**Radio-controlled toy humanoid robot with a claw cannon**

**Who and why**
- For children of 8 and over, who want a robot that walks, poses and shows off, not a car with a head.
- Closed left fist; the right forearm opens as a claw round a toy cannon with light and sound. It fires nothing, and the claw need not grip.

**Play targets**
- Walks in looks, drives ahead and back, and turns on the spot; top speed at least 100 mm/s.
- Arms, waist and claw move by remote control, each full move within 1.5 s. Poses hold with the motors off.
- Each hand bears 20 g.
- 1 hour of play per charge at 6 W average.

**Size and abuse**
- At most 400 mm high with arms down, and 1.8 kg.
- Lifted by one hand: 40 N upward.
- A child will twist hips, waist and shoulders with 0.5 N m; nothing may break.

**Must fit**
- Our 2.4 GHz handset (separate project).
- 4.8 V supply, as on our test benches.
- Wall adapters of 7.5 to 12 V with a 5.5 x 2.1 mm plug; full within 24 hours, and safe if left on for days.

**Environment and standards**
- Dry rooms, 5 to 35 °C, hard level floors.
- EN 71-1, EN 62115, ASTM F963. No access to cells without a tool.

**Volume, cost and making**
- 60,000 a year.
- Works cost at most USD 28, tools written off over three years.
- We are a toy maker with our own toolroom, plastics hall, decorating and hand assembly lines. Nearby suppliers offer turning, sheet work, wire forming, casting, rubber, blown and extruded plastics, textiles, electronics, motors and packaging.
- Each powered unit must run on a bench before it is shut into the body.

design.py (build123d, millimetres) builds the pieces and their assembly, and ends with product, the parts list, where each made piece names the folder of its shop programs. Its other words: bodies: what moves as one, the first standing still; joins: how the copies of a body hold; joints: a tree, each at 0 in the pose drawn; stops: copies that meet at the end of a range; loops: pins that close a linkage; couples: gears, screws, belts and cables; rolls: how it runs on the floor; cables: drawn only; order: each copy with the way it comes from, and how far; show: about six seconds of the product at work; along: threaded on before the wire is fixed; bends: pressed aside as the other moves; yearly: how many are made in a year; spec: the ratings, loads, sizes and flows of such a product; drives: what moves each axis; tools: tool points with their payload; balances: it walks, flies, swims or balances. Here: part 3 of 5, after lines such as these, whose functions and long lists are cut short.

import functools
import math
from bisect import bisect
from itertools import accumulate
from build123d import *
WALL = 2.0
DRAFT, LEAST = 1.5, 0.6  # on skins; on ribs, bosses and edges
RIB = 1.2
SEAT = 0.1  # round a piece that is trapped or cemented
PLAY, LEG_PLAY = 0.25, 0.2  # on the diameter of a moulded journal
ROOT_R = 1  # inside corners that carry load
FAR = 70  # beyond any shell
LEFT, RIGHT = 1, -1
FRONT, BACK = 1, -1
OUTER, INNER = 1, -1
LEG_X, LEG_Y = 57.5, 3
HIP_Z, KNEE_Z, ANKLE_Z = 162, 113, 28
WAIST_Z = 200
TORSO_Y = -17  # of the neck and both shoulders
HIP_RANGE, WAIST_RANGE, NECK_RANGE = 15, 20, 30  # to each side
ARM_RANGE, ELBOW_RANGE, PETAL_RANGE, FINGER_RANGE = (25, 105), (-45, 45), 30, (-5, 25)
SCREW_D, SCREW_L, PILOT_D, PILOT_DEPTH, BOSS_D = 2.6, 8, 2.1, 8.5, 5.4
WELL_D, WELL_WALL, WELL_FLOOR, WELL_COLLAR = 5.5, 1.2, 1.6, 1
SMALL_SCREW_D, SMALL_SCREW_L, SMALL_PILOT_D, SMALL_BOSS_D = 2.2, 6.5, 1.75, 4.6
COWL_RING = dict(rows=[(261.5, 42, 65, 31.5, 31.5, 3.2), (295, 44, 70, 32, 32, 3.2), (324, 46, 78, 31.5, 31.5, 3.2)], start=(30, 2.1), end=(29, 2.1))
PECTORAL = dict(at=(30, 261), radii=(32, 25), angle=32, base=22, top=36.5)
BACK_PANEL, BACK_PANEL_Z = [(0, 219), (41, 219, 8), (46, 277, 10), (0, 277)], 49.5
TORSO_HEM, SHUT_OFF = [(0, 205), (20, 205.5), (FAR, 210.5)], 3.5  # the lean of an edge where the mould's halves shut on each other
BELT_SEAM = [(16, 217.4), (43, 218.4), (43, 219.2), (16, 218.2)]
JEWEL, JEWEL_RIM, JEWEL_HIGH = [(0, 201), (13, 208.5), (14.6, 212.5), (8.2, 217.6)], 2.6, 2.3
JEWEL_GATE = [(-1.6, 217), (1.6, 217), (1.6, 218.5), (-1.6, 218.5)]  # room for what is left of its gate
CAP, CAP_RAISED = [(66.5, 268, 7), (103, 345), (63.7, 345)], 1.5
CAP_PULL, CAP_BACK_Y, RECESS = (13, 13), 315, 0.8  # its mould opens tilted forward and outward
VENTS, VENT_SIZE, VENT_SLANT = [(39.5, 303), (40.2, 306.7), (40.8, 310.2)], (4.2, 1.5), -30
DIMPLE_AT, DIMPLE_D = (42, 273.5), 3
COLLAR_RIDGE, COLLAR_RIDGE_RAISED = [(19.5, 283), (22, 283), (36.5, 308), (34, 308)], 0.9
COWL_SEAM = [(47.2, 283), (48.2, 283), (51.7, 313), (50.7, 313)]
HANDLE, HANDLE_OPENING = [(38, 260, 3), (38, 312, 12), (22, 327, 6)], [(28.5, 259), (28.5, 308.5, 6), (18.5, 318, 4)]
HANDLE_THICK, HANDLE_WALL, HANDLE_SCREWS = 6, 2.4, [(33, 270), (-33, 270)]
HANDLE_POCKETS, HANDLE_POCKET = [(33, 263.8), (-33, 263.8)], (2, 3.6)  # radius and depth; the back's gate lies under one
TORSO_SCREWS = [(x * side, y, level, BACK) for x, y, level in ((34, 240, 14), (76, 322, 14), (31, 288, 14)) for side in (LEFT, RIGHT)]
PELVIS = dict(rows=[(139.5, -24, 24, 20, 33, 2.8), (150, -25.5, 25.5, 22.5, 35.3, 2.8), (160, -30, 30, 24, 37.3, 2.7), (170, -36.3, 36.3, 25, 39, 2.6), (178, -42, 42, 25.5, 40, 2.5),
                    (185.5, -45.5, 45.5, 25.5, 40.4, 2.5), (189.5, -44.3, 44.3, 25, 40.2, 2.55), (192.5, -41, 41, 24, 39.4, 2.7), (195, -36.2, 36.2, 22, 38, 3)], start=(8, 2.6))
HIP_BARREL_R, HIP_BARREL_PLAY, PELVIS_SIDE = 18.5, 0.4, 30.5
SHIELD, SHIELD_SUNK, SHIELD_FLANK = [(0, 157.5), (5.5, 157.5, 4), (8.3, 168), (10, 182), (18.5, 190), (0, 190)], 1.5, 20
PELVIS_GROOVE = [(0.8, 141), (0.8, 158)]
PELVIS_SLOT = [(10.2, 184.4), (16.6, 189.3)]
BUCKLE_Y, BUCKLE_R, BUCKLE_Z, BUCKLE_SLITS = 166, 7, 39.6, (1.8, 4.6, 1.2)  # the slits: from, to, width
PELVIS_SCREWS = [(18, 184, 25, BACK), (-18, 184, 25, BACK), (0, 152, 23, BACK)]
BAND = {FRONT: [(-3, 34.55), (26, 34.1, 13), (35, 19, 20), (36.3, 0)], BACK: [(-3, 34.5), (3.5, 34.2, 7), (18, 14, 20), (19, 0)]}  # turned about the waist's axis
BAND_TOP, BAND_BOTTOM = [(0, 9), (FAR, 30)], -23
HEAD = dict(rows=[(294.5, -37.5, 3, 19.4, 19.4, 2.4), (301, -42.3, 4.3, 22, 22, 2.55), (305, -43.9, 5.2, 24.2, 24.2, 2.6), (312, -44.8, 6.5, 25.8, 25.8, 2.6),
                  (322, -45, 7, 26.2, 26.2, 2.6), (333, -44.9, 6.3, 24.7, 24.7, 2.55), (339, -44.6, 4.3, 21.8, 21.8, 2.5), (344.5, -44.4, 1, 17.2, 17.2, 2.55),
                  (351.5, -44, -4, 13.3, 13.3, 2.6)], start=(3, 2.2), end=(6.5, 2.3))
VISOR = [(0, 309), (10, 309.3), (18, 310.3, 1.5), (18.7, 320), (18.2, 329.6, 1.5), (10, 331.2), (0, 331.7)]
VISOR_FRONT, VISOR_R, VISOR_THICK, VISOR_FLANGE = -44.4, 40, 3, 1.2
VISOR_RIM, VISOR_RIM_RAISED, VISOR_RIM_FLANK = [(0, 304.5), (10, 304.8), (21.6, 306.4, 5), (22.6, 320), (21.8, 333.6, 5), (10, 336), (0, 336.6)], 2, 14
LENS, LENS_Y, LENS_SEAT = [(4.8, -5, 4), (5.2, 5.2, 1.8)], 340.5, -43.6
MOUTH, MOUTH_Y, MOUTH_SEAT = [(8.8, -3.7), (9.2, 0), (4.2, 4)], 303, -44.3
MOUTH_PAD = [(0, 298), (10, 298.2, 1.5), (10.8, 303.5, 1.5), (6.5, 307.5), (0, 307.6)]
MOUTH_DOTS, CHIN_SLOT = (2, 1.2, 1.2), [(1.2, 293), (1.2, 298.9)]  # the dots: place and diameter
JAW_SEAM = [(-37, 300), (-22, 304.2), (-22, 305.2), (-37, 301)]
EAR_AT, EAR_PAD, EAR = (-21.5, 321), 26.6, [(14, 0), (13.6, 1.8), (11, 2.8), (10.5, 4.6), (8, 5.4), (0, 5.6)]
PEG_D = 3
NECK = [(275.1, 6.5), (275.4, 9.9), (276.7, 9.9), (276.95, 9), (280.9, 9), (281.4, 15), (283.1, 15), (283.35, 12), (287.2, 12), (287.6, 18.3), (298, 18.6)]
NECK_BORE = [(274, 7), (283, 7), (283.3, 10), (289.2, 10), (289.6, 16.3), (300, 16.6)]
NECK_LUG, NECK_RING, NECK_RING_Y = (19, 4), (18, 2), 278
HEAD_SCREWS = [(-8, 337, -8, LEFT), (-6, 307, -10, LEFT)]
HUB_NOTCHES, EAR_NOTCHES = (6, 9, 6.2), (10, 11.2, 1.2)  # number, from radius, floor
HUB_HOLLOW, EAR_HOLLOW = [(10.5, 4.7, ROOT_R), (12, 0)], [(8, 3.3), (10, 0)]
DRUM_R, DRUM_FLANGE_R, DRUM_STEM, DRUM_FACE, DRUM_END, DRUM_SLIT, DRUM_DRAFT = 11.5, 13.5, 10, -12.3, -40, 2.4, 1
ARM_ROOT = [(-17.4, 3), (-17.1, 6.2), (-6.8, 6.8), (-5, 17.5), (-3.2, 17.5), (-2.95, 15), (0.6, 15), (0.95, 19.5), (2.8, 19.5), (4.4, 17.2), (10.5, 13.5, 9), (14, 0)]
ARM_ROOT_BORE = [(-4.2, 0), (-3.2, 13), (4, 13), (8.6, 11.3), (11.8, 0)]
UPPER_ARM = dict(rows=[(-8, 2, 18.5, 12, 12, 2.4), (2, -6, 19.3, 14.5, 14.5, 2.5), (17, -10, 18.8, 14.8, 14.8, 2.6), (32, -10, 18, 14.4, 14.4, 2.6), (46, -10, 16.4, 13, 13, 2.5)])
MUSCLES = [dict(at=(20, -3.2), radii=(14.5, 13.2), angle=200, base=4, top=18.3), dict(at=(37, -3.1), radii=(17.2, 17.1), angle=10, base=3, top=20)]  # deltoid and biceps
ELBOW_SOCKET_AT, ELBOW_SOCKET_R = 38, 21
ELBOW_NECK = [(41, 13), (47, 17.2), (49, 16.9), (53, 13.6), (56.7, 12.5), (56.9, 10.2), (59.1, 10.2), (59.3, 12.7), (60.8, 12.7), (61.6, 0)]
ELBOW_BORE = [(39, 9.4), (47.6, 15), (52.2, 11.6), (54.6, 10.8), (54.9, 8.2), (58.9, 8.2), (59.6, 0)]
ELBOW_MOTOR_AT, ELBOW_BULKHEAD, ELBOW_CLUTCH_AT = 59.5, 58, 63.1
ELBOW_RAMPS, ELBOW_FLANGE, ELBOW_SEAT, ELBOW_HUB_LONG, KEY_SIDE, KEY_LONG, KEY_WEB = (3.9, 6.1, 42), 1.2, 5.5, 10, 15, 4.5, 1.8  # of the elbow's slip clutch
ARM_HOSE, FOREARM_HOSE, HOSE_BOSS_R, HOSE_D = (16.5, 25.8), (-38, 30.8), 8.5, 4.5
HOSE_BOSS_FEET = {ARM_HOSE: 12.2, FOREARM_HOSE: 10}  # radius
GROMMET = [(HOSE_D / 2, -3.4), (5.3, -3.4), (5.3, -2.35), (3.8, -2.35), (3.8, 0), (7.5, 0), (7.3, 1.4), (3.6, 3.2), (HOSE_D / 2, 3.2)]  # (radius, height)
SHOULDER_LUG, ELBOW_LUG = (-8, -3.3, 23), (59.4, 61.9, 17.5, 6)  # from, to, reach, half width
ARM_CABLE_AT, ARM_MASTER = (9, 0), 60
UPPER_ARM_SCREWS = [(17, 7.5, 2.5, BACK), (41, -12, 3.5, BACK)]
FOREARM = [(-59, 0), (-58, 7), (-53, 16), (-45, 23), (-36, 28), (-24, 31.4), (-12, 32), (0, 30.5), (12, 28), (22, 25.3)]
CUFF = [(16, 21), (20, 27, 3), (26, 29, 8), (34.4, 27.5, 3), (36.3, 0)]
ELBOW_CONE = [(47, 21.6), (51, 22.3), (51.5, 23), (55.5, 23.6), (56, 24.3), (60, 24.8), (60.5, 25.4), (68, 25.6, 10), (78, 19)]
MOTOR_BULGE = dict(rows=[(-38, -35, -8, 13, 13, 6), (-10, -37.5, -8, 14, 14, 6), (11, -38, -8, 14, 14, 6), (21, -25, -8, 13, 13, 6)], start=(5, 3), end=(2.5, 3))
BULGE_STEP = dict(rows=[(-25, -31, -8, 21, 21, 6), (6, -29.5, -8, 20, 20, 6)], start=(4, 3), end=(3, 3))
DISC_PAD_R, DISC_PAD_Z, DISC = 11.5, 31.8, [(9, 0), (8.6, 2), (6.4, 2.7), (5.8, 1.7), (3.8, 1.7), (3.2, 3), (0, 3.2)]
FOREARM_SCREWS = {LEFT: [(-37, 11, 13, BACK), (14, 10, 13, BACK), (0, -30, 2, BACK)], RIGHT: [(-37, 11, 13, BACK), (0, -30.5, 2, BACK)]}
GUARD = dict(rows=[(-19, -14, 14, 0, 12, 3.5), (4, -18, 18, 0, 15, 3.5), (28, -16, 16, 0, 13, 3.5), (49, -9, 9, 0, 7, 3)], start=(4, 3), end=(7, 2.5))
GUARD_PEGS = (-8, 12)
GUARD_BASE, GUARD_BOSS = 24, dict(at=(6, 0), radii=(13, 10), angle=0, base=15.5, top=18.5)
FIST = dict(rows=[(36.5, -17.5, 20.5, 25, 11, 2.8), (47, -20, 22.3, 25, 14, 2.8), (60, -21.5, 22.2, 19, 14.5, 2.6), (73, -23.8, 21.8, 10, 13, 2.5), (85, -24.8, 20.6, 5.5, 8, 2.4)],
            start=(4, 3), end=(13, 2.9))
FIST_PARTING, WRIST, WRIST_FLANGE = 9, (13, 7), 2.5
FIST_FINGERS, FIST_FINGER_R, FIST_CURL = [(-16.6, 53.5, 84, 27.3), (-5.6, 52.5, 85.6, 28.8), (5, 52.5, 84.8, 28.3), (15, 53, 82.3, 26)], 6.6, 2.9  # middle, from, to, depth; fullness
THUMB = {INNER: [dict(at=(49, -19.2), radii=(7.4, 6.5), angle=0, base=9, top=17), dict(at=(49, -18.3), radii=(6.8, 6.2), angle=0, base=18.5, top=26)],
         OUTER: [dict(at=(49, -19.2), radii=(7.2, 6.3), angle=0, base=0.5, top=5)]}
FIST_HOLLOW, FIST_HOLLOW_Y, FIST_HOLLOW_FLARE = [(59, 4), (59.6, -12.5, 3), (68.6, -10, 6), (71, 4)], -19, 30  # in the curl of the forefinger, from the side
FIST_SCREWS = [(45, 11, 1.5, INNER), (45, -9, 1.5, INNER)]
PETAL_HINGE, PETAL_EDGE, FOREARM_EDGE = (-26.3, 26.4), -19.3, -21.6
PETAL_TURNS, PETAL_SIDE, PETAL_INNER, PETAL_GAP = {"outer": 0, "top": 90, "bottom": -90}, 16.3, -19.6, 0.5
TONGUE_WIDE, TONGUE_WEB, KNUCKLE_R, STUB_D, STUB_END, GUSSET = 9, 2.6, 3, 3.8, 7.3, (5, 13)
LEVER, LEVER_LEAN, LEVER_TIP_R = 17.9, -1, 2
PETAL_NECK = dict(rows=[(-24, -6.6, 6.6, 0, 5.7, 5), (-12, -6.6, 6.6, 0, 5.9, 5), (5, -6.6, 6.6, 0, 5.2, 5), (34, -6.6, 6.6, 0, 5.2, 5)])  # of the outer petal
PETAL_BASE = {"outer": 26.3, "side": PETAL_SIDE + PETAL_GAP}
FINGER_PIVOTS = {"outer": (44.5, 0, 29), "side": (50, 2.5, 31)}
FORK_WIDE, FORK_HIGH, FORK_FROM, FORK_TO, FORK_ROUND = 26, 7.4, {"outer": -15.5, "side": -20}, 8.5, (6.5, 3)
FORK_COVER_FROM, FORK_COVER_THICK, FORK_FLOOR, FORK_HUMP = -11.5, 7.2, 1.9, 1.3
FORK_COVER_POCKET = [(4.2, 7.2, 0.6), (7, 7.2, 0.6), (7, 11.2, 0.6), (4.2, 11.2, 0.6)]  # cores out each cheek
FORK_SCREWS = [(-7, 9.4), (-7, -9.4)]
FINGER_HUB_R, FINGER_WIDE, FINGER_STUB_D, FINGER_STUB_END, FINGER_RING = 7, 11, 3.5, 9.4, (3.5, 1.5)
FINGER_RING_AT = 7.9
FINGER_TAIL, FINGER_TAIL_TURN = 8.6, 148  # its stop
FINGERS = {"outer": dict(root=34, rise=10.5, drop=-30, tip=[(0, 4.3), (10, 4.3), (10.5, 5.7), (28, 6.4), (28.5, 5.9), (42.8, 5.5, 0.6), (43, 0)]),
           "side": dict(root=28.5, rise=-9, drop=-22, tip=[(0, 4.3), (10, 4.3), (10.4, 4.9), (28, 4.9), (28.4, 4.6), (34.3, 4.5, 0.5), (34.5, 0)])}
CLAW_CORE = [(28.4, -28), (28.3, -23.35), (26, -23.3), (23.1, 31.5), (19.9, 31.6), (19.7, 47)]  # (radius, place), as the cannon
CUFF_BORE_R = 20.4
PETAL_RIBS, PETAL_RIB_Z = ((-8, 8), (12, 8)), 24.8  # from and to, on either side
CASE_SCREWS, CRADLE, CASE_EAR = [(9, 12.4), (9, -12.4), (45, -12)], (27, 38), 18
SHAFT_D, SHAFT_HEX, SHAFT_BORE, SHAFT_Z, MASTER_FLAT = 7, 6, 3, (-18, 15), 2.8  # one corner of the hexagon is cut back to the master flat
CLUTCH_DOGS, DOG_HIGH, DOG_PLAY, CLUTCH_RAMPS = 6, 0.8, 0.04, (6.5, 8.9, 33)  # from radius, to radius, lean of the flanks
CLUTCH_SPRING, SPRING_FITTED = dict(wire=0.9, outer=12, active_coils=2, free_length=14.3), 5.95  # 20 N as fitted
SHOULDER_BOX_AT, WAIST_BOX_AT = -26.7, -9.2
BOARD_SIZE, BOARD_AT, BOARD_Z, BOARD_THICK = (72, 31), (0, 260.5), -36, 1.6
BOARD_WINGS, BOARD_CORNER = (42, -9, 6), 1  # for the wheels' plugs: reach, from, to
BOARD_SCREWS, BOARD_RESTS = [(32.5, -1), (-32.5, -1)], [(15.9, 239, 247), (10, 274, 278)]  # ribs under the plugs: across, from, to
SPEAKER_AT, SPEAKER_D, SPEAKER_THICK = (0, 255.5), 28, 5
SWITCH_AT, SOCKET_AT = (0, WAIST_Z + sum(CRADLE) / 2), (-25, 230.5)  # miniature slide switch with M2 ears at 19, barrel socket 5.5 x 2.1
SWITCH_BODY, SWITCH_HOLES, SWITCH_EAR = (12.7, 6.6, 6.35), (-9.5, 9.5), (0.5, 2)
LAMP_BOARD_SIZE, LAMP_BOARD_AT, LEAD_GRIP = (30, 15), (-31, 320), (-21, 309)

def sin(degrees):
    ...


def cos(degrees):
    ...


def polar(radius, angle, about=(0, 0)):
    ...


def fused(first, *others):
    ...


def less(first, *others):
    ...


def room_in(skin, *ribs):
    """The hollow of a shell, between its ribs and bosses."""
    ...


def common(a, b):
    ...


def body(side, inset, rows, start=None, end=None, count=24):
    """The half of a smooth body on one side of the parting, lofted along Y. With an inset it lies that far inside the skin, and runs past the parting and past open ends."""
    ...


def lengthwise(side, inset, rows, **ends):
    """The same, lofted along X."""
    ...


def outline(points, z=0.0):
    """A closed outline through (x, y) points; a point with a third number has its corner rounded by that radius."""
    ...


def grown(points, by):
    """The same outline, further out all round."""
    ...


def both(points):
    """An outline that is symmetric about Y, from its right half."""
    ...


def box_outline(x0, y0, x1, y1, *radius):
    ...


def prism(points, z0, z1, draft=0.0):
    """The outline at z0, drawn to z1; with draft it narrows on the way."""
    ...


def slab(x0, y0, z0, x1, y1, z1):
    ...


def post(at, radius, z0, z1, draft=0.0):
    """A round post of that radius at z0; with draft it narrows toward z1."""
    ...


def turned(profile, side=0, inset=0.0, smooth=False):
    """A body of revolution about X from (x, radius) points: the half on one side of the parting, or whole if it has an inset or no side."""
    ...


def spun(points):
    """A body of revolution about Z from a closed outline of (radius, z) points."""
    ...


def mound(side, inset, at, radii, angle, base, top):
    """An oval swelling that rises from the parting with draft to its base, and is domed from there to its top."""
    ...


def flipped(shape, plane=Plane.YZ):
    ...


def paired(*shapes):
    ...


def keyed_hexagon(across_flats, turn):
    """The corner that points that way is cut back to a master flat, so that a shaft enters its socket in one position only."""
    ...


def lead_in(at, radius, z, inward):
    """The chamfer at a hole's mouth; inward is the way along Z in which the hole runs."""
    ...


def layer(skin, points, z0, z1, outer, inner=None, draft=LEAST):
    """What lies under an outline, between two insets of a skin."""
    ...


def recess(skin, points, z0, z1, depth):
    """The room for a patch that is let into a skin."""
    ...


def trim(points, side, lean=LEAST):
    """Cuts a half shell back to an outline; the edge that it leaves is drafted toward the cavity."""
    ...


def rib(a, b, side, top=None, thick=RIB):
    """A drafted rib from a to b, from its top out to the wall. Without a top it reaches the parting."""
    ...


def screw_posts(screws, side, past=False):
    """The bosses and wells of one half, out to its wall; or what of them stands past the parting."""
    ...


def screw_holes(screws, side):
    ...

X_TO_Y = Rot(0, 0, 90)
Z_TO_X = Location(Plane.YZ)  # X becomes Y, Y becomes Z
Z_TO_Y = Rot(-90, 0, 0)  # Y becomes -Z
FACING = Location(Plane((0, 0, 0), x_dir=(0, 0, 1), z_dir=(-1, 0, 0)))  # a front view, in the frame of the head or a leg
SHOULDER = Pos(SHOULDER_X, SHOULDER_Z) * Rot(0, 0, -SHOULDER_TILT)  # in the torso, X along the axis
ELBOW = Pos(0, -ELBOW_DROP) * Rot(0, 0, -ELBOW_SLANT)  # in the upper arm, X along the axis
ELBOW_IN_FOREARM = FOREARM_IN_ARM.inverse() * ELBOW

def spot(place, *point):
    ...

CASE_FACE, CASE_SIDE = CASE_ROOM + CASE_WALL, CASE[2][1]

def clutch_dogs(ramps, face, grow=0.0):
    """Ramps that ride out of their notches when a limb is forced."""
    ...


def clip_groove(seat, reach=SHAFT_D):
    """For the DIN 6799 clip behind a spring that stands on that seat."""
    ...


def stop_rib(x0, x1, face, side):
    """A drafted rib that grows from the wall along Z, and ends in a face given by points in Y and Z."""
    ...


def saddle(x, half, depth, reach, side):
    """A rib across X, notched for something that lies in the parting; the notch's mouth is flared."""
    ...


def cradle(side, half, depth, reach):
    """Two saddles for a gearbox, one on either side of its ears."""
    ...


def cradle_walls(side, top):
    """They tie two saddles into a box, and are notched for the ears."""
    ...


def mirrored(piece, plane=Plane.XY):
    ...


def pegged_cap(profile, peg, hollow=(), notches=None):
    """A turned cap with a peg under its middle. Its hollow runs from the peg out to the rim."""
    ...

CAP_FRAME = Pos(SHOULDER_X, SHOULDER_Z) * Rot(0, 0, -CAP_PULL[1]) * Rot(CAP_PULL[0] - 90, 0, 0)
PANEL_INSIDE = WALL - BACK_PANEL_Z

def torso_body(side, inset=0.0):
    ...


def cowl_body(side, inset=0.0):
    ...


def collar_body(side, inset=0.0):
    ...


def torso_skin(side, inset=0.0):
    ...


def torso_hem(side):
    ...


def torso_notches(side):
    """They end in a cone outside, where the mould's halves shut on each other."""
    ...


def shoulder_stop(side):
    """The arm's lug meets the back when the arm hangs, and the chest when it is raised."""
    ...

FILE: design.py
def torso_ribs(side):
    shoulder = [SHOULDER * Pos(SHOULDER_BOX_AT, 0) * Rot(0, 0, -90) * r for r in cradle(side, CASE_FACE, CASE_SIDE, 11)]
    shelf = less(rib((-15, NECK_RING_Y), (15, NECK_RING_Y), side, thick=2.4), X_TO_Y * turned([(y, NECK_RING[0] / 2 + 0.85 * NECK_RING[1]) for y in (270, 281)]))
    ribs = [*paired(*shoulder), shelf, prism(box_outline(-19, NECK[7][0] + 0.3, 19, 290), -side, side * FAR, -LEAST)]
    ribs += paired(SHOULDER * shoulder_stop(side))
    if side == FRONT:
        return ribs + [rib((0.3 - CASE_SIDE, WAIST_Z + y), (CASE_SIDE - 0.3, WAIST_Z + y), side) for y in CRADLE]  # they bear on the gearbox's lid over its walls
    stop = NECK_LUG[0] * sin(NECK_RANGE) + NECK_LUG[1] * cos(NECK_RANGE) + WALL / 2 + SEAT
    lower, upper = cradle(side, CASE_SIDE, CASE_FACE - WAIST_BOX_AT, 17.5)
    upper = less(upper, prism(box_outline(CRADLE[1] - 2, -10, CRADLE[1] + 2, 2), -26, -15, -LEAST))  # way out for the switch's leads
    ribs += [Pos(0, WAIST_Z) * Rot(0, 0, 90) * r for r in (lower, upper, *cradle_walls(side, WAIST_BOX_AT + CASE_FACE))]
    ribs += paired(rib((stop, NECK_RING_Y), (stop, 288), side, -12.5, WALL))
    ribs += [post((BOARD_AT[0] + x, BOARD_AT[1] + y), SMALL_BOSS_D / 2, BOARD_Z - BOARD_THICK, -FAR, -LEAST) for x, y in BOARD_SCREWS]
    ribs += paired(*(rib((x, start), (x, end), side, BOARD_Z - BOARD_THICK) for x, start, end in BOARD_RESTS))
    ribs += [post(at, BOSS_D / 2, PANEL_INSIDE + 6, -FAR, -LEAST) for at in HANDLE_SCREWS]
    return ribs + [less(post(SPEAKER_AT, SPEAKER_D / 2 + SEAT + RIB, PANEL_INSIDE + 2.5, -FAR), post(SPEAKER_AT, SPEAKER_D / 2 + SEAT, 0, -FAR))]


def torso_half(side):
    with BuildPart() as half:
        add(torso_skin(side))
        add(room_in(torso_skin(side, WALL), *torso_ribs(side), *screw_posts(TORSO_SCREWS, side)), mode=Mode.SUBTRACT)
        seat = recess(functools.partial(cowl_body, side), grown(CAP, SEAT), -side, side * FAR, RECESS)
        seat = seat if side == FRONT else less(seat, prism(box_outline(0, 0, 2 * FAR, CAP_BACK_Y - SEAT), 2, -FAR - 1, LEAST))
        add([torso_hem(side), *torso_notches(side)], mode=Mode.SUBTRACT)
        add(paired(seat), mode=Mode.SUBTRACT)
        add(screw_posts(TORSO_SCREWS, side, past=True))
        add(screw_holes(TORSO_SCREWS, side), mode=Mode.SUBTRACT)
    return half.part


def jewel_rim():
    return grown(both(JEWEL), JEWEL_RIM)


def make_chest():
    skin, shell = functools.partial(torso_body, FRONT), torso_half(FRONT)
    with BuildPart() as chest:
        add(shell)
        add(layer(skin, jewel_rim(), 10, 30, -1.2, WALL - SEAT))
        add(recess(skin, grown(both(JEWEL), SEAT), 15, 30, 0.2), mode=Mode.SUBTRACT)
        add(recess(skin, JEWEL_GATE, 15, 30, 0.3), mode=Mode.SUBTRACT)
        add(paired(recess(skin, BELT_SEAM, 8, 30, 0.4)), mode=Mode.SUBTRACT)
        add(paired(layer(functools.partial(collar_body, FRONT), COLLAR_RIDGE, 8, 35, -COLLAR_RIDGE_RAISED, 1)))
        add(paired(recess(lambda inset: body(FRONT, inset, **COWL_RING), COWL_SEAM, 15, 40, 0.4)), mode=Mode.SUBTRACT)
        add(paired(less(post(DIMPLE_AT, DIMPLE_D / 2, 28, 40, -LEAST), mound(FRONT, 0.5, **PECTORAL))), mode=Mode.SUBTRACT)
        for at in VENTS:
            slot = [spot(Pos(*at) * Rot(0, 0, -VENT_SLANT), *p)[:2] for p in box_outline(-VENT_SIZE[0] / 2, -VENT_SIZE[1] / 2, VENT_SIZE[0] / 2, VENT_SIZE[1] / 2)]
            add(paired(recess(functools.partial(collar_body, FRONT), slot, 10, 30, RECESS)), mode=Mode.SUBTRACT)
    return chest.part


def handle_pilots():
    return [post(at, PILOT_D / 2 + 0.03, -BACK_PANEL_Z, PANEL_INSIDE + 4.8, LEAST) for at in HANDLE_SCREWS]


def make_back():
    shell = torso_half(BACK)
    with BuildPart() as back:
        add(shell)
        on_panel = back.edges().filter_by_position(Axis.Z, PANEL_INSIDE - SEAT, PANEL_INSIDE + SEAT).filter_by(lambda edge: edge.length > 8)
        round_cradle = on_panel.filter_by_position(Axis.Y, WAIST_Z + CRADLE[0] - WALL, WAIST_Z + CRADLE[1] + WALL).filter_by_position(Axis.X, -CASE_EAR, CASE_EAR)
        fillet(round_cradle, ROOT_R)
        add([post((BOARD_AT[0] + x, BOARD_AT[1] + y), SMALL_PILOT_D / 2 + 0.03, BOARD_Z - BOARD_THICK, BOARD_Z - 8, LEAST) for x, y in BOARD_SCREWS], mode=Mode.SUBTRACT)
        add(handle_pilots(), mode=Mode.SUBTRACT)
        with BuildSketch(Plane.XY.offset(-BACK_PANEL_Z)):  # grille, switch and socket
            with Locations(SPEAKER_AT), GridLocations(1, 4, 1, 5):
                SlotOverall(18, 1.8)
            with Locations(SWITCH_AT):
                Rectangle(7.2, 4.2)
                with Locations([(x, 0) for x in SWITCH_HOLES]):
                    Circle(1.1)
            with Locations(SOCKET_AT):
                Circle(4.05)
        extrude(amount=WALL + 0.2, mode=Mode.SUBTRACT)
    return back.part


def make_jewel():
    skin = functools.partial(torso_body, FRONT)
    with BuildPart() as jewel:
        add(layer(skin, both(JEWEL), 15.1, 30, -1.4, 0.1, -LEAST))
        add(layer(skin, grown(both(JEWEL), -2.6), 15.1, 30, -JEWEL_HIGH, -0.5))
    return jewel.part


def cap_room():
    """The wedge that the cap is cut from."""
    return less(prism(CAP, -FAR, FAR), slab(0, 0, -FAR, 2 * FAR, CAP_BACK_Y, 0))


def whole_cowl(inset):
    return fused(*(less(cowl_body(side, inset), slab(0, 0, 0, 2 * FAR, 400, -side * 5)) for side in (FRONT, BACK)))


@functools.cache
def make_left_shoulder_cap():
    with BuildPart() as cap:
        add(CAP_FRAME.inverse() * less(common(cap_room(), whole_cowl(-CAP_RAISED)), whole_cowl(RECESS - SEAT)))
    return cap.part


def make_right_shoulder_cap():
    return mirrored(make_left_shoulder_cap(), Plane.XZ)


def make_disc():
    return pegged_cap(DISC, 3)


def handle_pockets(grow=0.0):
    radius, deep = HANDLE_POCKET
    return [post(at, radius + grow, 0, -deep - grow, 3) for at in HANDLE_POCKETS]


def make_handle():
    opening, wall = both(HANDLE_OPENING), HANDLE_WALL
    channel = less(prism(grown(both([(HANDLE[0][0], HANDLE_SCREWS[0][1] + 2), *HANDLE[1:]]), -wall), -wall, -HANDLE_THICK, -3), prism(grown(opening, wall), -wall, -HANDLE_THICK, 3))
    with BuildPart() as handle:
        add(prism(both(HANDLE), 0, -HANDLE_THICK, 3))
        add([prism(opening, 0, -HANDLE_THICK, -3), channel, *handle_pockets()], mode=Mode.SUBTRACT)
        for at in HANDLE_SCREWS:
            add([post(at, SCREW_D / 2 + 0.15, 0, -2), post(at, WELL_D / 2, -2, -HANDLE_THICK, -LEAST)], mode=Mode.SUBTRACT)
    return handle.part


def board_outline(size, wings=None):
    w, h = size[0] / 2, size[1] / 2
    wing = [(w, wings[1]), wings[:2], wings[::2], (w, wings[2])] if wings else []
    return outline(both([(*corner, BOARD_CORNER) for corner in ((w, -h), *wing, (w, h))]))


def make_board(edge, holes=()):
    with BuildPart() as board:
        with BuildSketch():
            add(Face(edge))
            if holes:
                with Locations(*holes):
                    Circle(SMALL_SCREW_D / 2, mode=Mode.SUBTRACT)
        extrude(amount=BOARD_THICK)
    return board.part


def make_main_board():
    return make_board(board_outline(BOARD_SIZE, BOARD_WINGS), BOARD_SCREWS)


def make_lamp_board():
    return make_board(board_outline(LAMP_BOARD_SIZE))


def make_speaker():
    with BuildPart() as speaker:
        add(spun([(0, 1), (SPEAKER_D / 2 - 2, 0.4), (SPEAKER_D / 2 - 2, 0), (SPEAKER_D / 2, 0), (SPEAKER_D / 2, 2.5), (8, 3.2), (8, SPEAKER_THICK), (0, SPEAKER_THICK)]))
        add([slab(x, -12, 2, x + 2, -9.5, 3.6) for x in (-4, 2)])  # solder tags
    return speaker.part


def make_slide_switch():
    with BuildPart() as switch:  # its face is at z = 0, the knob below
        (long, wide, high), (sheet, collar) = SWITCH_BODY, SWITCH_EAR
        with BuildSketch():
            RectangleRounded(23, wide, 2)
        extrude(amount=sheet)
        add([post((x, 0), 1.6, sheet, collar) for x in SWITCH_HOLES])
        with Locations([(x, 0) for x in SWITCH_HOLES]):
            Hole(1)
        add([slab(-long / 2, -wide / 2, 0, long / 2, wide / 2, high), slab(-3.2, -1.9, 0, 0.6, 1.9, -5)])
        add([slab(x - 0.4, -1, high, x + 0.4, 1, high + 4) for x in (-4.7, 0, 4.7)])
    return switch.part


def make_charging_socket():
    with BuildPart() as socket:  # barrel socket 5.5 x 2.1
        add(spun([(0, -13), (3.25, -13), (3.25, -8), (4, -8), (4, 0), (5, 0), (5, 2), (2.9, 2), (2.9, -7), (1, -7), (1, 1), (0, 1)]))
    return socket.part


# Waist band and pelvis
WAIST, WAIST_MASTER = Pos(0, WAIST_Z), -90
WAIST_FACES = {side: LEG_Y - TORSO_Y + WAIST_BOX_AT + side * (CASE_FACE + 0.2) for side in (FRONT, BACK)}


def band_skin(side, inset=0.0):
    return WAIST * Rot(0, -90 * side, 0) * turned(BAND[side], 0, inset)


def band_trims(side):
    return [WAIST * trim(both(edge), side) for edge in ([*BAND_TOP, (FAR, FAR)], [(FAR, -FAR), (FAR, BAND_BOTTOM)])]


def band_socket(side):
    return WAIST * prism(keyed_hexagon(SHAFT_HEX - 0.02, WAIST_MASTER), WAIST_FACES[side], side * (BAND[side][-1][0] - WALL), LEAST)

def band_half(side):
    depth = BAND[side][-1][0]
    with BuildPart() as half:
        add(band_skin(side))
        add([band_skin(side, WALL - 0.2), slab(-FAR, 0, 0, FAR, 400, -side * 10), *band_trims(side)], mode=Mode.SUBTRACT)
        add(post((0, WAIST_Z), SHAFT_D / 2 + 1.6, WAIST_FACES[side], side * (depth - 1), -LEAST))
        fillet(half.edges(Select.NEW).sort_by(Axis.Z)[-1 if side == FRONT else 0], ROOT_R)
        add(band_socket(side), mode=Mode.SUBTRACT)
        for x, y, level, head in PELVIS_SCREWS[:2]:  # threaded on the pelvis's screw posts
            radius = WELL_D / 2 + WELL_WALL + 0.48 if side == BACK else BOSS_D / 2 + 0.12
            add(post((x, y), radius, side * (depth - 15), side * FAR, -LEAST), mode=Mode.SUBTRACT)
    return half.part


def make_front_band():
    return band_half(FRONT)


def make_rear_band():
    return band_half(BACK)


@functools.cache
def pelvis_body(side, inset=0.0):
    return body(side, inset, **PELVIS)


def shield(inset=0.0):
    """The room of the sunk shield."""
    return less(prism(grown(both(SHIELD), inset), 34 - inset, 45, -SHIELD_FLANK), pelvis_body(FRONT, SHIELD_SUNK + 0.9 * inset))


def between_hips(side, inset=0.0):
    return prism(box_outline(inset + SEAT - PELVIS_SIDE, 100, PELVIS_SIDE - SEAT - inset, WAIST_Z), -side, side * 45, LEAST if inset else -LEAST)


@functools.cache
def pelvis_skin(side, inset=0.0):
    radius = HIP_BARREL_R + HIP_BARREL_PLAY + 0.2 - inset
    stubs = common(Pos(0, HIP_Z) * turned([(-FAR, radius), (FAR, radius)], side, inset and 1e-3), between_hips(side, inset))
    skin = fused(pelvis_body(side, inset), stubs)
    return less(skin, shield(inset)) if side == FRONT else skin


def stem_notch(x0, x1, side):
    """For the stem of a hip drum, and the cables under it."""
    half = DRUM_STEM / 2 + 0.02 - (LEG_X + DRUM_FACE - WALL - x1) * sin(LEAST)
    edge = [(half + 0.1, -side), (half, side * half), (-half, side * half), (-half - 0.05, side * 3), (-DRUM_R + 1.8, side * 3), (-DRUM_R + 1.7, -side)]
    return Pos(0, HIP_Z) * Z_TO_X * prism(edge, x0, x1)


def pelvis_notches(side):
    """For the waist band, the thighs' barrels and the drums' stems."""
    barrels = less(Pos(0, HIP_Z) * turned([(x, HIP_BARREL_R + HIP_BARREL_PLAY) for x in (-FAR, FAR)], side, 1e-3), between_hips(side), slab(-FAR, 0, -side * 0.5, FAR, WAIST_Z, -side * FAR))
    return [common(band_skin(side, -0.45), slab(-FAR, WAIST_Z - 11.4, -FAR, FAR, WAIST_Z, FAR)), *barrels.solids(), *paired(stem_notch(PELVIS_SIDE - 4, PELVIS_SIDE + 0.5, side))]


def buckle_hollow(grow=0.0):
    return post((0, BUCKLE_Y), BUCKLE_R - WALL + grow, 30, BUCKLE_Z - WALL - 0.4 + grow, 3)


def pelvis_half(side):
    at, bulkhead = LEG_X + DRUM_END + 2.5, PELVIS_SIDE - WALL / 2
    ribs = paired(less(rib((at, 0), (at, HIP_Z + 8), side, thick=WALL), stem_notch(at - 2, at + 2, side)), rib((bulkhead, 0), (bulkhead, HIP_Z + 10), side, thick=WALL + 0.04))
    with BuildPart() as half:
        add(pelvis_skin(side))
        if side == FRONT:
            skin = functools.partial(pelvis_body, side)
            add(recess(skin, both(PELVIS_GROOVE), 15, 45, 0.6), mode=Mode.SUBTRACT)
            add(Pos(0, BUCKLE_Y) * spun([(0, 30), (BUCKLE_R + 0.3, 30), (BUCKLE_R, BUCKLE_Z - 0.4, 1), (0, BUCKLE_Z + 0.4)]))
            start, end, wide = BUCKLE_SLITS
            add(paired(prism(box_outline(start, BUCKLE_Y - wide / 2, end, BUCKLE_Y + wide / 2, 0.5), BUCKLE_Z - 0.8, 45, -LEAST)), mode=Mode.SUBTRACT)
            add([recess(skin, grown(both(PELVIS_SLOT), SEAT), 30, 45, SHIELD_SUNK + 0.4), buckle_hollow()], mode=Mode.SUBTRACT)
        add(room_in(pelvis_skin(side, WALL), *ribs, *screw_posts(PELVIS_SCREWS, side)), mode=Mode.SUBTRACT)
        for notch in pelvis_notches(side):
            add(notch, mode=Mode.SUBTRACT)
        add(screw_posts(PELVIS_SCREWS, side, past=True))
        add(screw_holes(PELVIS_SCREWS, side), mode=Mode.SUBTRACT)
    return half.part


def make_front_pelvis():
    return pelvis_half(FRONT)


def make_rear_pelvis():
    return pelvis_half(BACK)


def make_pelvis_insert():
    with BuildPart() as insert:
        add(layer(functools.partial(pelvis_body, FRONT), both(PELVIS_SLOT), 30.1, 45, SHIELD_SUNK - 0.9, SHIELD_SUNK + 0.3, -LEAST))
    return insert.part


# Head
NECK_FRAME = Pos(TORSO_Y, 0) * X_TO_Y
LAMP_BOARD = Pos(*LAMP_BOARD_AT) * FACING


@functools.cache
def head_skin(side, inset=0.0):
    neck = turned(NECK_BORE, side, inset - WALL - 1e-3) if inset else turned(NECK, side)
    return fused(body(side, inset, **HEAD), NECK_FRAME * neck, post(EAR_AT, EAR[0][0] - 0.5 - inset, side * (EAR_PAD - inset), side * 15, -10))


def face_relief(side):
    """The raised rim round the visor, and the pad under the mouthpiece."""
    rim = common(prism(both(VISOR_RIM), 33, 48, VISOR_RIM_FLANK), visor_drum(-VISOR_RIM_RAISED))
    return [common(FACING * part, slab(-FAR, 0, 0, 0, 400, side * FAR)) for part in (rim, prism(both(MOUTH_PAD), 37, -MOUTH_SEAT, 8))]


def visor_drum(inset):
    """In the front view."""
    return Pos(0, 0, -VISOR_FRONT - VISOR_R) * X_TO_Y * turned([(300, VISOR_R - inset), (340, VISOR_R - inset)])


def head_notches(side):
    window = prism(grown(both(VISOR), SEAT), 34.2, FAR)
    rebate = common(prism(grown(both(VISOR), VISOR_FLANGE + SEAT), 34.2, FAR), visor_drum(VISOR_THICK - VISOR_FLANGE - SEAT))
    return [FACING * tool for tool in (window, rebate, prism(both(CHIN_SLOT), 36.2, FAR), *(post((0, y), PEG_D / 2 + 0.05, 36, FAR) for y in (LENS_Y, MOUTH_Y)))]


def head_half(side):
    (x, y), (wide, high) = LAMP_BOARD_AT, LAMP_BOARD_SIZE
    slot = box_outline(x - BOARD_THICK - 0.05, y - high / 2 - SEAT, x + 0.05, y + high / 2 + SEAT)
    holder = less(prism(grown(slot, 1.1), side * (wide / 2 - 2.5), side * FAR, -LEAST), prism(slot, side * (wide / 2 + SEAT), 0, -LEAST))
    grip = rib((LEAD_GRIP[0] - 2, LEAD_GRIP[1]), (LEAD_GRIP[0] + 2, LEAD_GRIP[1]), side, side * 0.75, 1.5)  # pinches the lamps' leads
    with BuildPart() as half:
        add([head_skin(side), *face_relief(side)])
        add(prism(box_outline(TORSO_Y + 14, NECK[5][0], TORSO_Y + NECK_LUG[0], NECK[6][0]), 0, side * NECK_LUG[1], LEAST))
        add(less(head_skin(side, WALL), holder, grip, *screw_posts(HEAD_SCREWS, side)), mode=Mode.SUBTRACT)
        add([trim(box_outline(-FAR, y - below, seat, y + above), side) for y, seat, below, above in ((LENS_Y, LENS_SEAT, 5.2, 5.6), (MOUTH_Y, MOUTH_SEAT, 4, 4.1))], mode=Mode.SUBTRACT)
        add(recess(lambda inset: body(side, inset, **HEAD), JAW_SEAM, side * 15, side * 30, 0.4), mode=Mode.SUBTRACT)
        for notch in head_notches(side):
            add(notch, mode=Mode.SUBTRACT)
        add(screw_posts(HEAD_SCREWS, side, past=True))
        add([*screw_holes(HEAD_SCREWS, side), post(EAR_AT, PEG_D / 2 + 0.05, side * (EAR_PAD - 3), side * FAR)], mode=Mode.SUBTRACT)
    return half.part


def make_left_helmet():
    return head_half(LEFT)


def make_right_helmet():
    return head_half(RIGHT)


def make_visor():
    with BuildPart() as visor:
        add(common(prism(both(VISOR), 36, FAR, LEAST), visor_drum(0)))
        add(common(prism(grown(both(VISOR), VISOR_FLANGE), 33, FAR), visor_drum(VISOR_THICK - VISOR_FLANGE)))
        add(visor_drum(VISOR_THICK), mode=Mode.SUBTRACT)
    return visor.part


def make_ear():
    return pegged_cap(EAR, 3, EAR_HOLLOW, EAR_NOTCHES)


def make_lens():
    with BuildPart() as lens:
        add([prism(both(LENS), 0, 1.4, 10), post((0, -0.3), 3.8, 1.4, 2.4, 20), post((0, 0), PEG_D / 2, 0, -3, LEAST)])
        add(post((0, -0.3), 1.6, 2.4, 1, 15), mode=Mode.SUBTRACT)
    return lens.part


def make_mouthpiece():
    with BuildPart() as mouth:
        add([prism(both(MOUTH), 0, 1.8, 12), prism(both([(4.5, -1.4), (2.8, 2.8)]), 1.8, 2.5, 20), post((0, 0), PEG_D / 2, 0, -3, LEAST)])
        add(paired(post(MOUTH_DOTS, MOUTH_DOTS[2] / 2, 2.5, 1.9, 5)), mode=Mode.SUBTRACT)
    return mouth.part


# Arms
def elbow_socket():
    return Pos(ELBOW_SOCKET_AT, 0) * Solid.make_sphere(ELBOW_SOCKET_R)


def hose_boss(side, inset, at, top):
    return Pos(at, 0) * X_TO_Y * turned([(top - 15, 0), (top - 14, HOSE_BOSS_FEET[at, top] - inset), (top - inset - 0.45, HOSE_BOSS_R - inset), (top - inset, 0)], side, inset and 1e-3)


def hose_notch(at, top):
    radius = GROMMET[3][0] + 0.05
    return Pos(at, 0) * X_TO_Y * turned([(top - 4, radius), (top + 1, radius), (top + 1 + radius, 0)])


@functools.cache
def upper_arm_skin(side, inset=0.0):
    root, neck = (turned(bore, side, inset - WALL - 1e-3) if inset else turned(outside, side) for outside, bore in ((ARM_ROOT, ARM_ROOT_BORE), (ELBOW_NECK, ELBOW_BORE)))
    arm = fused(lengthwise(side, inset, **UPPER_ARM), *(mound(side, inset, **muscle) for muscle in MUSCLES), neck, hose_boss(side, inset, *ARM_HOSE))
    return fused(less(ELBOW * arm, trim(box_outline(-FAR, -FAR, 2 + inset, FAR), side)), root)


def upper_arm_notches(side):
    start = ARM_ROOT[0][0]
    return [Z_TO_X * prism(keyed_hexagon(SHAFT_HEX - 0.05, ARM_MASTER), start - 1, 0), Z_TO_X * post(ARM_CABLE_AT, 2, start + 8, 0),
            ELBOW * hose_notch(*ARM_HOSE), ELBOW * Z_TO_X * post((0, 0), 2.1, ELBOW_MOTOR_AT - 2, FAR),
            ELBOW * prism(box_outline(ELBOW_MOTOR_AT - 2, -6.05, ELBOW_MOTOR_AT + 0.05, 6.05), side * 5.05, -side, -LEAST)]


def on_elbow(screws):
    return [(*spot(ELBOW, x, y)[:2], *rest) for x, y, *rest in screws]


def shoulder_lug():
    """A sector behind the parting, as wide as the arm's least swing."""
    (start, end, reach), turn = SHOULDER_LUG, 180 + ARM_RANGE[0]
    sector = Z_TO_X * prism([(-4.5, 0), (-reach, 0), polar(reach, turn), polar(4.5, turn)], start - 1, end + 1)
    return common(sector, prism(box_outline(start, -FAR, end, 0), 0, -reach, LEAST))


def elbow_lug(side):
    start, end, reach, half = ELBOW_LUG
    return prism(box_outline(start, ELBOW_BORE[-2][1] + 0.3, end, reach), 0, side * half, LEAST)


def elbow_stop(side):
    """Lies flat against the lug at the end of the elbow's range."""
    _, end, reach, half = ELBOW_LUG
    (y0, z0), (y1, z1) = (spot(Rot(0, 0, ELBOW_RANGE[1]), along, half + 0.03)[:2] for along in (13, reach + 0.5))
    return stop_rib(ELBOW_BULKHEAD, end + 0.6, [(y0 - 1.5, z0), (y0, z0), (y1, z1)], side)


@functools.cache
def upper_arm_half(side):
    screws = on_elbow(UPPER_ARM_SCREWS)
    ribs = [saddle(ELBOW_MOTOR_AT - at, 6.03, 5.05, 20, side) for at in (4.5, 12)] + [rib((ELBOW_MOTOR_AT - 24.8, -2.2), (ELBOW_MOTOR_AT - 24.8, 2.2), side)]
    with BuildPart() as half:
        add([upper_arm_skin(side), *([shoulder_lug()] if side == BACK else [])])
        add(room_in(upper_arm_skin(side, WALL), *(ELBOW * r for r in ribs), *screw_posts(screws, side)), mode=Mode.SUBTRACT)
        add(ELBOW * elbow_lug(side))
        for notch in upper_arm_notches(side):
            add(notch, mode=Mode.SUBTRACT)
        add(screw_posts(screws, side, past=True))
        add(screw_holes(screws, side), mode=Mode.SUBTRACT)
    return half.part


def make_left_front_arm():
    return upper_arm_half(FRONT)


def make_left_rear_arm():
    return upper_arm_half(BACK)


def make_right_front_arm():
    return mirrored(upper_arm_half(FRONT))


def make_right_rear_arm():
    return mirrored(upper_arm_half(BACK))


def make_elbow_hub():
    """Pressed on the gear motor's flatted shaft. Its dogs stand on Z = 0, and the motor lies above."""
    with BuildPart() as hub:
        add(post((0, 0), ELBOW_RAMPS[1] + 0.4, 0, ELBOW_FLANGE, 2))
        add(post((0, 0), SHAFT_D / 2 + 0.06, 0, -ELBOW_HUB_LONG, 1))
        add(clutch_dogs(ELBOW_RAMPS, 0))
        bore = less(post((0, 0), 1.49, ELBOW_FLANGE, -ELBOW_SEAT), slab(-3, 1, ELBOW_FLANGE, 3, 4, -ELBOW_SEAT))  # straight, and 0.02 tight on the N20's 3 mm shaft
        add([bore, lead_in((0, 0), 1.5, ELBOW_FLANGE, -1), post((0, 0), 1.6, -ELBOW_SEAT, -ELBOW_HUB_LONG, -2), clip_groove(-KEY_WEB)], mode=Mode.SUBTRACT)
    return hub.part


def make_elbow_key():
    """It turns the forearm by its flats, and slides back against the spring when the hub's dogs ride out."""
    with BuildPart() as key:
        add(prism(box_outline(-KEY_SIDE / 2, -KEY_SIDE / 2, KEY_SIDE / 2, KEY_SIDE / 2, 0.6), 0, -KEY_LONG, LEAST))
        add(post((0, 0), CLUTCH_SPRING["outer"] / 2 + 0.2, -KEY_WEB, -KEY_LONG, -LEAST), mode=Mode.SUBTRACT)
        add([post((0, 0), SHAFT_D / 2 + 0.15, 0, -KEY_LONG), *clutch_dogs(ELBOW_RAMPS, 0, DOG_PLAY)], mode=Mode.SUBTRACT)
    return key.part


def make_grommet():
    with BuildPart() as grommet:
        add(spun(GROMMET))
    return grommet.part


@functools.cache
def pod(side, inset=0.0):
    return fused(turned(FOREARM, side, inset, smooth=True), turned(CUFF, side, inset))


def disc_pad(side, inset):
    return post((0, 0), DISC_PAD_R - inset, side * (DISC_PAD_Z - inset), side * 24, -20)


@functools.cache
def forearm_skin(side, inset=0.0):
    (x, radius), *_ = ELBOW_CONE
    cone = turned([(x - 1.5, radius - 0.3), *ELBOW_CONE[-2:]] if inset else ELBOW_CONE, side, inset)
    return fused(pod(side, inset), ELBOW_IN_FOREARM * cone, lengthwise(side, inset, **MOTOR_BULGE), lengthwise(side, inset, **BULGE_STEP),
                 disc_pad(side, inset), hose_boss(side, inset, *FOREARM_HOSE))


FIST_FRAME = Pos(0, FIST_PARTING) * Z_TO_Y
GUARD_FRAME = Pos(0, GUARD_BASE) * Z_TO_Y


def wrist(side, x0, x1, grow=0.0):
    wide, deep = (size + grow for size in WRIST)
    return lengthwise(side, 0, [(x, -wide, wide, deep, deep, 2) for x in (x0, x1)], count=2)


def tongue_windows(side):
    x, half = PETAL_HINGE[0], TONGUE_WIDE / 2 + 0.3
    return [prism(box_outline(x - 4, -half, FOREARM_EDGE + 1, half), side * 20, side * 40, -LEAST), prism(box_outline(x - 4, 20, FOREARM_EDGE + 1, 40), side * half, -side, -LEAST)]


def stub_seats(side):
    """The petals' stubs turn between these and the slots of the claw's frame."""
    (x, r), half, end = PETAL_HINGE, STUB_D / 2 + SEAT, STUB_END + 0.3
    return [prism(box_outline(x - half, -end, x + half, end), side * (r + half), side * 20, -LEAST), prism(box_outline(x - half, 20, x + half, r + half), side * end, -side, -LEAST)]


def cuff_bore():
    return turned([(28, CUFF_BORE_R), (40, CUFF_BORE_R)])


def forearm_notches(hand, side):
    notches = [ELBOW_IN_FOREARM * elbow_socket(), hose_notch(*FOREARM_HOSE)]
    if hand == LEFT:
        return notches + [FIST_FRAME * fused(*(wrist(half, 28, 40, SEAT) for half in (OUTER, INNER))), *(Pos(x, 0) * Z_TO_Y * post((0, 0), PEG_D / 2 + 0.05, 22, 36) for x in GUARD_PEGS)]
    return notches + [tongue_windows(side)[1], cuff_bore()]


def forearm_trims(hand, side):
    rim = ELBOW_IN_FOREARM * trim(box_outline(20, 0.1 - ELBOW_SOCKET_R, ELBOW_CONE[0][0] + 0.2, FAR), side)
    return [rim] if hand == LEFT else [rim, trim(box_outline(FOREARM_EDGE, PETAL_INNER, FAR, FAR), side), tongue_windows(side)[0]]


def forearm_half(hand, side):
    screws, journal = FOREARM_SCREWS[hand], ELBOW_NECK[5][1] + PLAY / 2
    bulkhead = less(rib((ELBOW_BULKHEAD, -16.5), (ELBOW_BULKHEAD, 30), side, thick=1.75), turned([(50, journal), (FAR, journal)]))
    key_at, flat = ELBOW_CLUTCH_AT + (KEY_LONG + DOG_HIGH) / 2, KEY_SIDE / 2 + SEAT / 4
    key_room = prism(box_outline(key_at - 2, -flat, key_at + 2, flat), side * flat, 0, -LEAST)  # the key floats in it, and so takes none of the forearm's weight
    key_rib = less(rib((key_at, -flat - WALL), (key_at, flat + WALL), side, side * 2, 1.8), key_room)
    ribs = [ELBOW_IN_FOREARM * r for r in (bulkhead, elbow_stop(side), key_rib)]
    if hand == RIGHT:  # the claw's frame is trapped between two rings
        (_, rear), _, (radius, front) = CLAW_CORE[:3]
        ribs += [less(rib((x, -40), (x, 40), side, thick=thick), turned([(x - 2, r), (x + 2, r)]), *tools)
                 for x, thick, r, tools in ((rear - 1, RIB, radius - 2, []), (front + 1.2, 1.8, radius + 0.2, [prism(box_outline(front - 1, -30.2, front + 3, 0), side * 1.6, -side * 2, -LEAST)]))]
    with BuildPart() as half:
        add(forearm_skin(side))
        add(room_in(forearm_skin(side, WALL), *ribs, *screw_posts(screws, side)), mode=Mode.SUBTRACT)
        for tool in [*forearm_trims(hand, side), *forearm_notches(hand, side), *(stub_seats(side) if hand == RIGHT else [])]:
            add(tool, mode=Mode.SUBTRACT)
        add(screw_posts(screws, side, past=True))
        add([*screw_holes(screws, side), post((0, 0), PEG_D / 2 + 0.05, side * 27, side * FAR)], mode=Mode.SUBTRACT)
    return half.part


def make_left_top_forearm():
    return forearm_half(LEFT, FRONT)


def make_left_bottom_forearm():
    return forearm_half(LEFT, BACK)


def make_right_top_forearm():
    return mirrored(forearm_half(RIGHT, FRONT))


def make_right_bottom_forearm():
    return mirrored(forearm_half(RIGHT, BACK))


def guard_skin(side, inset=0.0):
    return fused(lengthwise(side, inset, **GUARD), mound(side, inset, **GUARD_BOSS))


def guard_seat(grow=0.0):
    return GUARD_FRAME.inverse() * Rot(90, 0, 0) * pod(BACK, -0.15 - grow)


def make_wrist_guard():
    with BuildPart() as guard:
        add(guard_skin(OUTER))
        add([guard_skin(OUTER, WALL - 0.2), guard_seat()], mode=Mode.SUBTRACT)
        for x in GUARD_PEGS:
            add(common(post((x, 0), PEG_D / 2 - 0.05, 2, 20, -LEAST), guard_skin(OUTER, 1)))
    return guard.part


def curled_finger(inset, middle, start, end, depth):
    """Round in section, and curled from its knuckle at the parting back to the palm."""
    radius, rows = FIST_FINGER_R - inset, []
    for turn in range(-75, 76, 15):
        back = FIST_FINGER_R - radius * cos(turn)
        rows.append((middle + radius * sin(turn), start + back, end - back, depth - back, 0, FIST_CURL))
    return Pos(0, 0, inset / 4) * body(INNER, 0, rows, count=11)


@functools.cache
def fist_skin(side, inset=0.0):
    parts = [lengthwise(side, inset, **FIST), *(mound(side, inset, **joint) for joint in (THUMB[side][-1:] if inset else THUMB[side]))]
    parts += [curled_finger(inset, *finger) for finger in FIST_FINGERS if side == INNER]
    if inset:
        return fused(*parts, Pos(0, 0, -side * inset / 4) * wrist(side, 29, 44, -inset))
    return fused(*parts, wrist(side, 31, 42), wrist(side, 30.6, 32.6, WRIST_FLANGE))


def fist_notches(side):
    hollow = Pos(0, FIST_HOLLOW_Y) * Rot(90, 0, 0) * fused(prism(FIST_HOLLOW, 0, 7, -FIST_HOLLOW_FLARE), prism(FIST_HOLLOW, 0, -4))
    return [less(hollow, slab(0, -FAR, 0.5, 2 * FAR, FAR, FAR))] if side == INNER else []


def fist_half(side):
    lip = [prism(box_outline(FIST_HOLLOW[0][0] - 3, -FAR, FIST_HOLLOW[-1][0] + 4, FIST_HOLLOW_Y), 1, -FAR, -LEAST)] if side == INNER else []
    with BuildPart() as half:
        add(fist_skin(side))
        for tool in [less(fist_skin(side, WALL), *lip, *screw_posts(FIST_SCREWS, side)), *fist_notches(side)]:
            add(tool, mode=Mode.SUBTRACT)
        add(screw_posts(FIST_SCREWS, side, past=True))
        add(screw_holes(FIST_SCREWS, side), mode=Mode.SUBTRACT)
    return half.part


def make_fist_back():
    return fist_half(OUTER)


def make_fist_palm():
    return fist_half(INNER)


# Claw. A petal is drawn shut, with X along the forearm and Z away from its axis.
def petal_kind(name):
    return "outer" if name == "outer" else "side"


def lever_tip(opened):
    return PETAL_HINGE[0] + LEVER * sin(LEVER_LEAN + opened), PETAL_HINGE[1] - LEVER * cos(LEVER_LEAN + opened)


def fork_block(kind, inset):
    """About the finger's pivot, from under the petal's base."""
    low, (along, across) = PETAL_BASE[kind] - FINGER_PIVOTS[kind][2] - 1 - inset, FORK_ROUND
    lean, half = (FORK_HIGH - low) * sin(DRAFT), FORK_WIDE / 2 - FORK_HIGH * sin(DRAFT)
    side_view, end_view = (grown([(a - lean, low - inset), (b + lean, low - inset), (b, FORK_HIGH, radius), (a, FORK_HIGH, radius)], -inset)
                           for a, b, radius in ((FORK_FROM[kind], FORK_TO, along), (-half, half, across)))
    return common(Rot(90, 0, 0) * prism(side_view, -FORK_WIDE, FORK_WIDE), Z_TO_X * prism(end_view, -FAR, FAR))


@functools.cache
def petal_skin(kind, inset=0.0):
    leaf = [pod(1, inset), disc_pad(1, inset)] if kind == "side" else [Pos(0, 0, PETAL_BASE[kind] - SEAT) * lengthwise(1, inset, **PETAL_NECK, count=8)]
    return fused(*leaf, Pos(*FINGER_PIVOTS[kind]) * fork_block(kind, inset))


def petal_trims(kind):
    edges = [box_outline(-2 * FAR, -FAR, PETAL_EDGE - 0.2, FAR), box_outline(-FAR, -FAR, FAR, PETAL_INNER + PETAL_GAP)]
    return [trim(edge, 1) for edge in edges[:1 + (kind == "side")]]


def petal_bevel():
    """Clears the forearm's edge when the petal opens."""
    return Pos(PETAL_EDGE, 0, PETAL_HINGE[1] + 3.1) * Rot(0, PETAL_RANGE, 0) * slab(-5, -20, -1, 0, 20, 5)


def finger_bearing():
    """About the finger's pivot: its two journals, and the seats of its friction rings."""
    journal, ring = (FINGER_STUB_D + PLAY) / 2, FINGER_RING[0] / 2 + 0.78 * FINGER_RING[1]
    end, (a, b) = FINGER_STUB_END + 0.3, (FINGER_RING_AT + way * 0.72 * FINGER_RING[1] for way in (-1, 1))
    half = [(a, journal), (a + 0.1, ring), (b - 0.1, ring), (b, journal), (end, journal)]
    return X_TO_Y * turned([*((-x, r) for x, r in half[::-1]), *half])


def petal_notches(kind):
    """For the cover, the finger's hub and the frame's collar."""
    slot = FINGER_WIDE / 2 + 0.15
    tools = [prism(box_outline(FORK_COVER_FROM - 0.3, -20, FAR, 20), 0, -30, -LEAST), prism(box_outline(-0.75 * FINGER_HUB_R, -slot, FAR, slot), FORK_HIGH + SEAT, -1, -SHUT_OFF)]
    return [*(Pos(*FINGER_PIVOTS[kind]) * tool for tool in tools), *([cuff_bore()] if kind == "side" else [])]


def tongue():
    """The hinge's knuckle and stubs, and the lever that the collar pushes."""
    (x, r), tip, half = PETAL_HINGE, lever_tip(0), TONGUE_WIDE / 2
    blade = [(x + 0.3, r + KNUCKLE_R - 0.1), (PETAL_EDGE + 1, r + 3.1), (PETAL_EDGE + 1, r - 2.4), (x + 2.9, r - GUSSET[0]), (tip[0] + 0.9, tip[1]), (tip[0] - 0.9, tip[1]), (x - 2.7, r - 1)]
    pocket = [(x + 2.2, r + 1.6), (PETAL_EDGE - 0.6, r + 1.6), (PETAL_EDGE - 0.6, r - 1.6), (x + 1.7, r - 4), (x + 0.5, r - 9), (x - 0.9, r - 9), (x - 1.2, r - 2.4), (x + 1.2, r - 2), (x + 2.2, r - 0.8)]
    with BuildPart() as lever:
        with BuildSketch():
            Polygon(*blade[::-1], align=None)
            for at, radius in ((PETAL_HINGE, KNUCKLE_R), (tip, LEVER_TIP_R)):
                with Locations(at):
                    Circle(radius)
        extrude(amount=half, both=True)
        for side in (1, -1):
            add(post(PETAL_HINGE, STUB_D / 2, side * half, side * STUB_END, LEAST))
            add(prism(pocket, side * TONGUE_WEB / 2, side * (half + 1), -LEAST), mode=Mode.SUBTRACT)
    return Rot(90, 0, 0) * lever.part


def gussets():
    """They lead the tongue into the petal's wall."""
    r, half, end = PETAL_HINGE[1], TONGUE_WIDE / 2 + 0.03, PETAL_EDGE + GUSSET[1]
    wedge = Rot(90, 0, 0) * prism([(PETAL_EDGE - 1, r - 3.4), (end, r + 3.4), (end, FAR), (PETAL_EDGE - 1, FAR)], -TONGUE_WIDE, TONGUE_WIDE)
    cheeks = [common(wedge, prism(box_outline(PETAL_EDGE - 2, side * (half - TONGUE_WEB), end + 1, side * half), r - 4, FAR, -LEAST)) for side in (1, -1)]
    return [*cheeks, prism(box_outline(PETAL_EDGE - 2, 1 - half, PETAL_EDGE + 1.2, half - 1), r, FAR, -LEAST)]


def fork_pilots(kind, grow=0.0):
    return [Pos(*FINGER_PIVOTS[kind]) * post(at, SMALL_PILOT_D / 2 + 0.03 + grow, 0, SMALL_SCREW_L - FORK_FLOOR + 0.6 + grow / 2, LEAST) for at in FORK_SCREWS]


@functools.cache
def petal(kind):
    fork, slot, base = Pos(*FINGER_PIVOTS[kind]), FINGER_WIDE / 2 + 0.2, PETAL_BASE[kind]
    ribs = [prism(box_outline(FORK_SCREWS[0][0] - SMALL_BOSS_D / 2, side * slot, FORK_TO, side * FORK_WIDE), -1, FAR, -LEAST) for side in (1, -1)]
    ribs += [prism(box_outline(-FINGER_TAIL, -slot - 1, -1, slot + 1), FINGER_TAIL * sin(FINGER_TAIL_TURN + FINGER_RANGE[0]) + 0.03, FAR)]  # the finger's stop
    ribs = [fork * r for r in ribs] + [rib(*((x, side * y) for x, y in PETAL_RIBS), 1, PETAL_RIB_Z) for side in (1, -1) if kind == "side"]
    with BuildPart() as leaf:
        add(petal_skin(kind))
        add(room_in(petal_skin(kind, WALL), *ribs, *gussets()), mode=Mode.SUBTRACT)
        for tool in [slab(-FAR, -FAR, -FAR, FAR, FAR, base), *petal_trims(kind), petal_bevel(), *petal_notches(kind), fork * finger_bearing()]:
            add(tool, mode=Mode.SUBTRACT)
        add(fork_pilots(kind), mode=Mode.SUBTRACT)
        add(tongue())
        if kind == "side":
            add(post((0, 0), PEG_D / 2 + 0.05, 27, FAR), mode=Mode.SUBTRACT)
        else:
            add([common(cheek, slab(PETAL_EDGE, -FAR, 0, FAR, FAR, base)) for cheek in gussets()[:2]])
    return leaf.part


def make_outer_petal():
    return petal("outer")


def make_top_petal():
    return mirrored(petal("side"), Plane.XZ)


def make_bottom_petal():
    return petal("side")

def hub_room(grow=0.0):
    """Under the finger's hub, and open to the front."""
    radius, slot = FINGER_HUB_R + 0.25 + grow, FINGER_WIDE / 2 + 0.15 + grow
    ends = prism(box_outline(-FAR, -slot, FAR, slot), -radius - 1, 1, -DRAFT)
    return common(Rot(90, 0, 0) * prism([(-radius, 1), (-radius, -radius, radius - 0.1), (FORK_TO + 1, -radius - 0.45), (FORK_TO + 1, 1)], -FAR, FAR), ends)


def fork_cover_pockets(grow=0.0):
    pocket = prism(grown(FORK_COVER_POCKET, grow), 0, WALL - FORK_COVER_THICK - grow, LEAST)
    return [pocket, flipped(pocket, Plane.XZ)]


def make_fork_cover():
    """About the finger's pivot."""
    half, front = FORK_WIDE / 2, FORK_TO + FORK_HIGH * sin(DRAFT)
    plate = box_outline(FORK_COVER_FROM, -half, front, half, 2)
    with BuildPart() as cover:
        add(prism(plate, 0, -FORK_COVER_THICK, DRAFT))
        add(common(hub_room(FORK_HUMP), prism(plate, 0, -2 * FINGER_HUB_R, DRAFT)))
        add([hub_room(), finger_bearing(), *fork_cover_pockets()], mode=Mode.SUBTRACT)
        for at in FORK_SCREWS:
            add([post(at, SMALL_SCREW_D / 2 + 0.1, 0, -FORK_COVER_THICK), post(at, SMALL_BOSS_D / 2 - 0.1, -FORK_FLOOR, -2 * FINGER_HUB_R, -LEAST)], mode=Mode.SUBTRACT)
    return cover.part


def finger_end(kind):
    """From the knuckle toward the tip."""
    size = FINGERS[kind]
    return Pos(*polar(size["root"], size["rise"])) * Rot(0, 0, size["drop"])
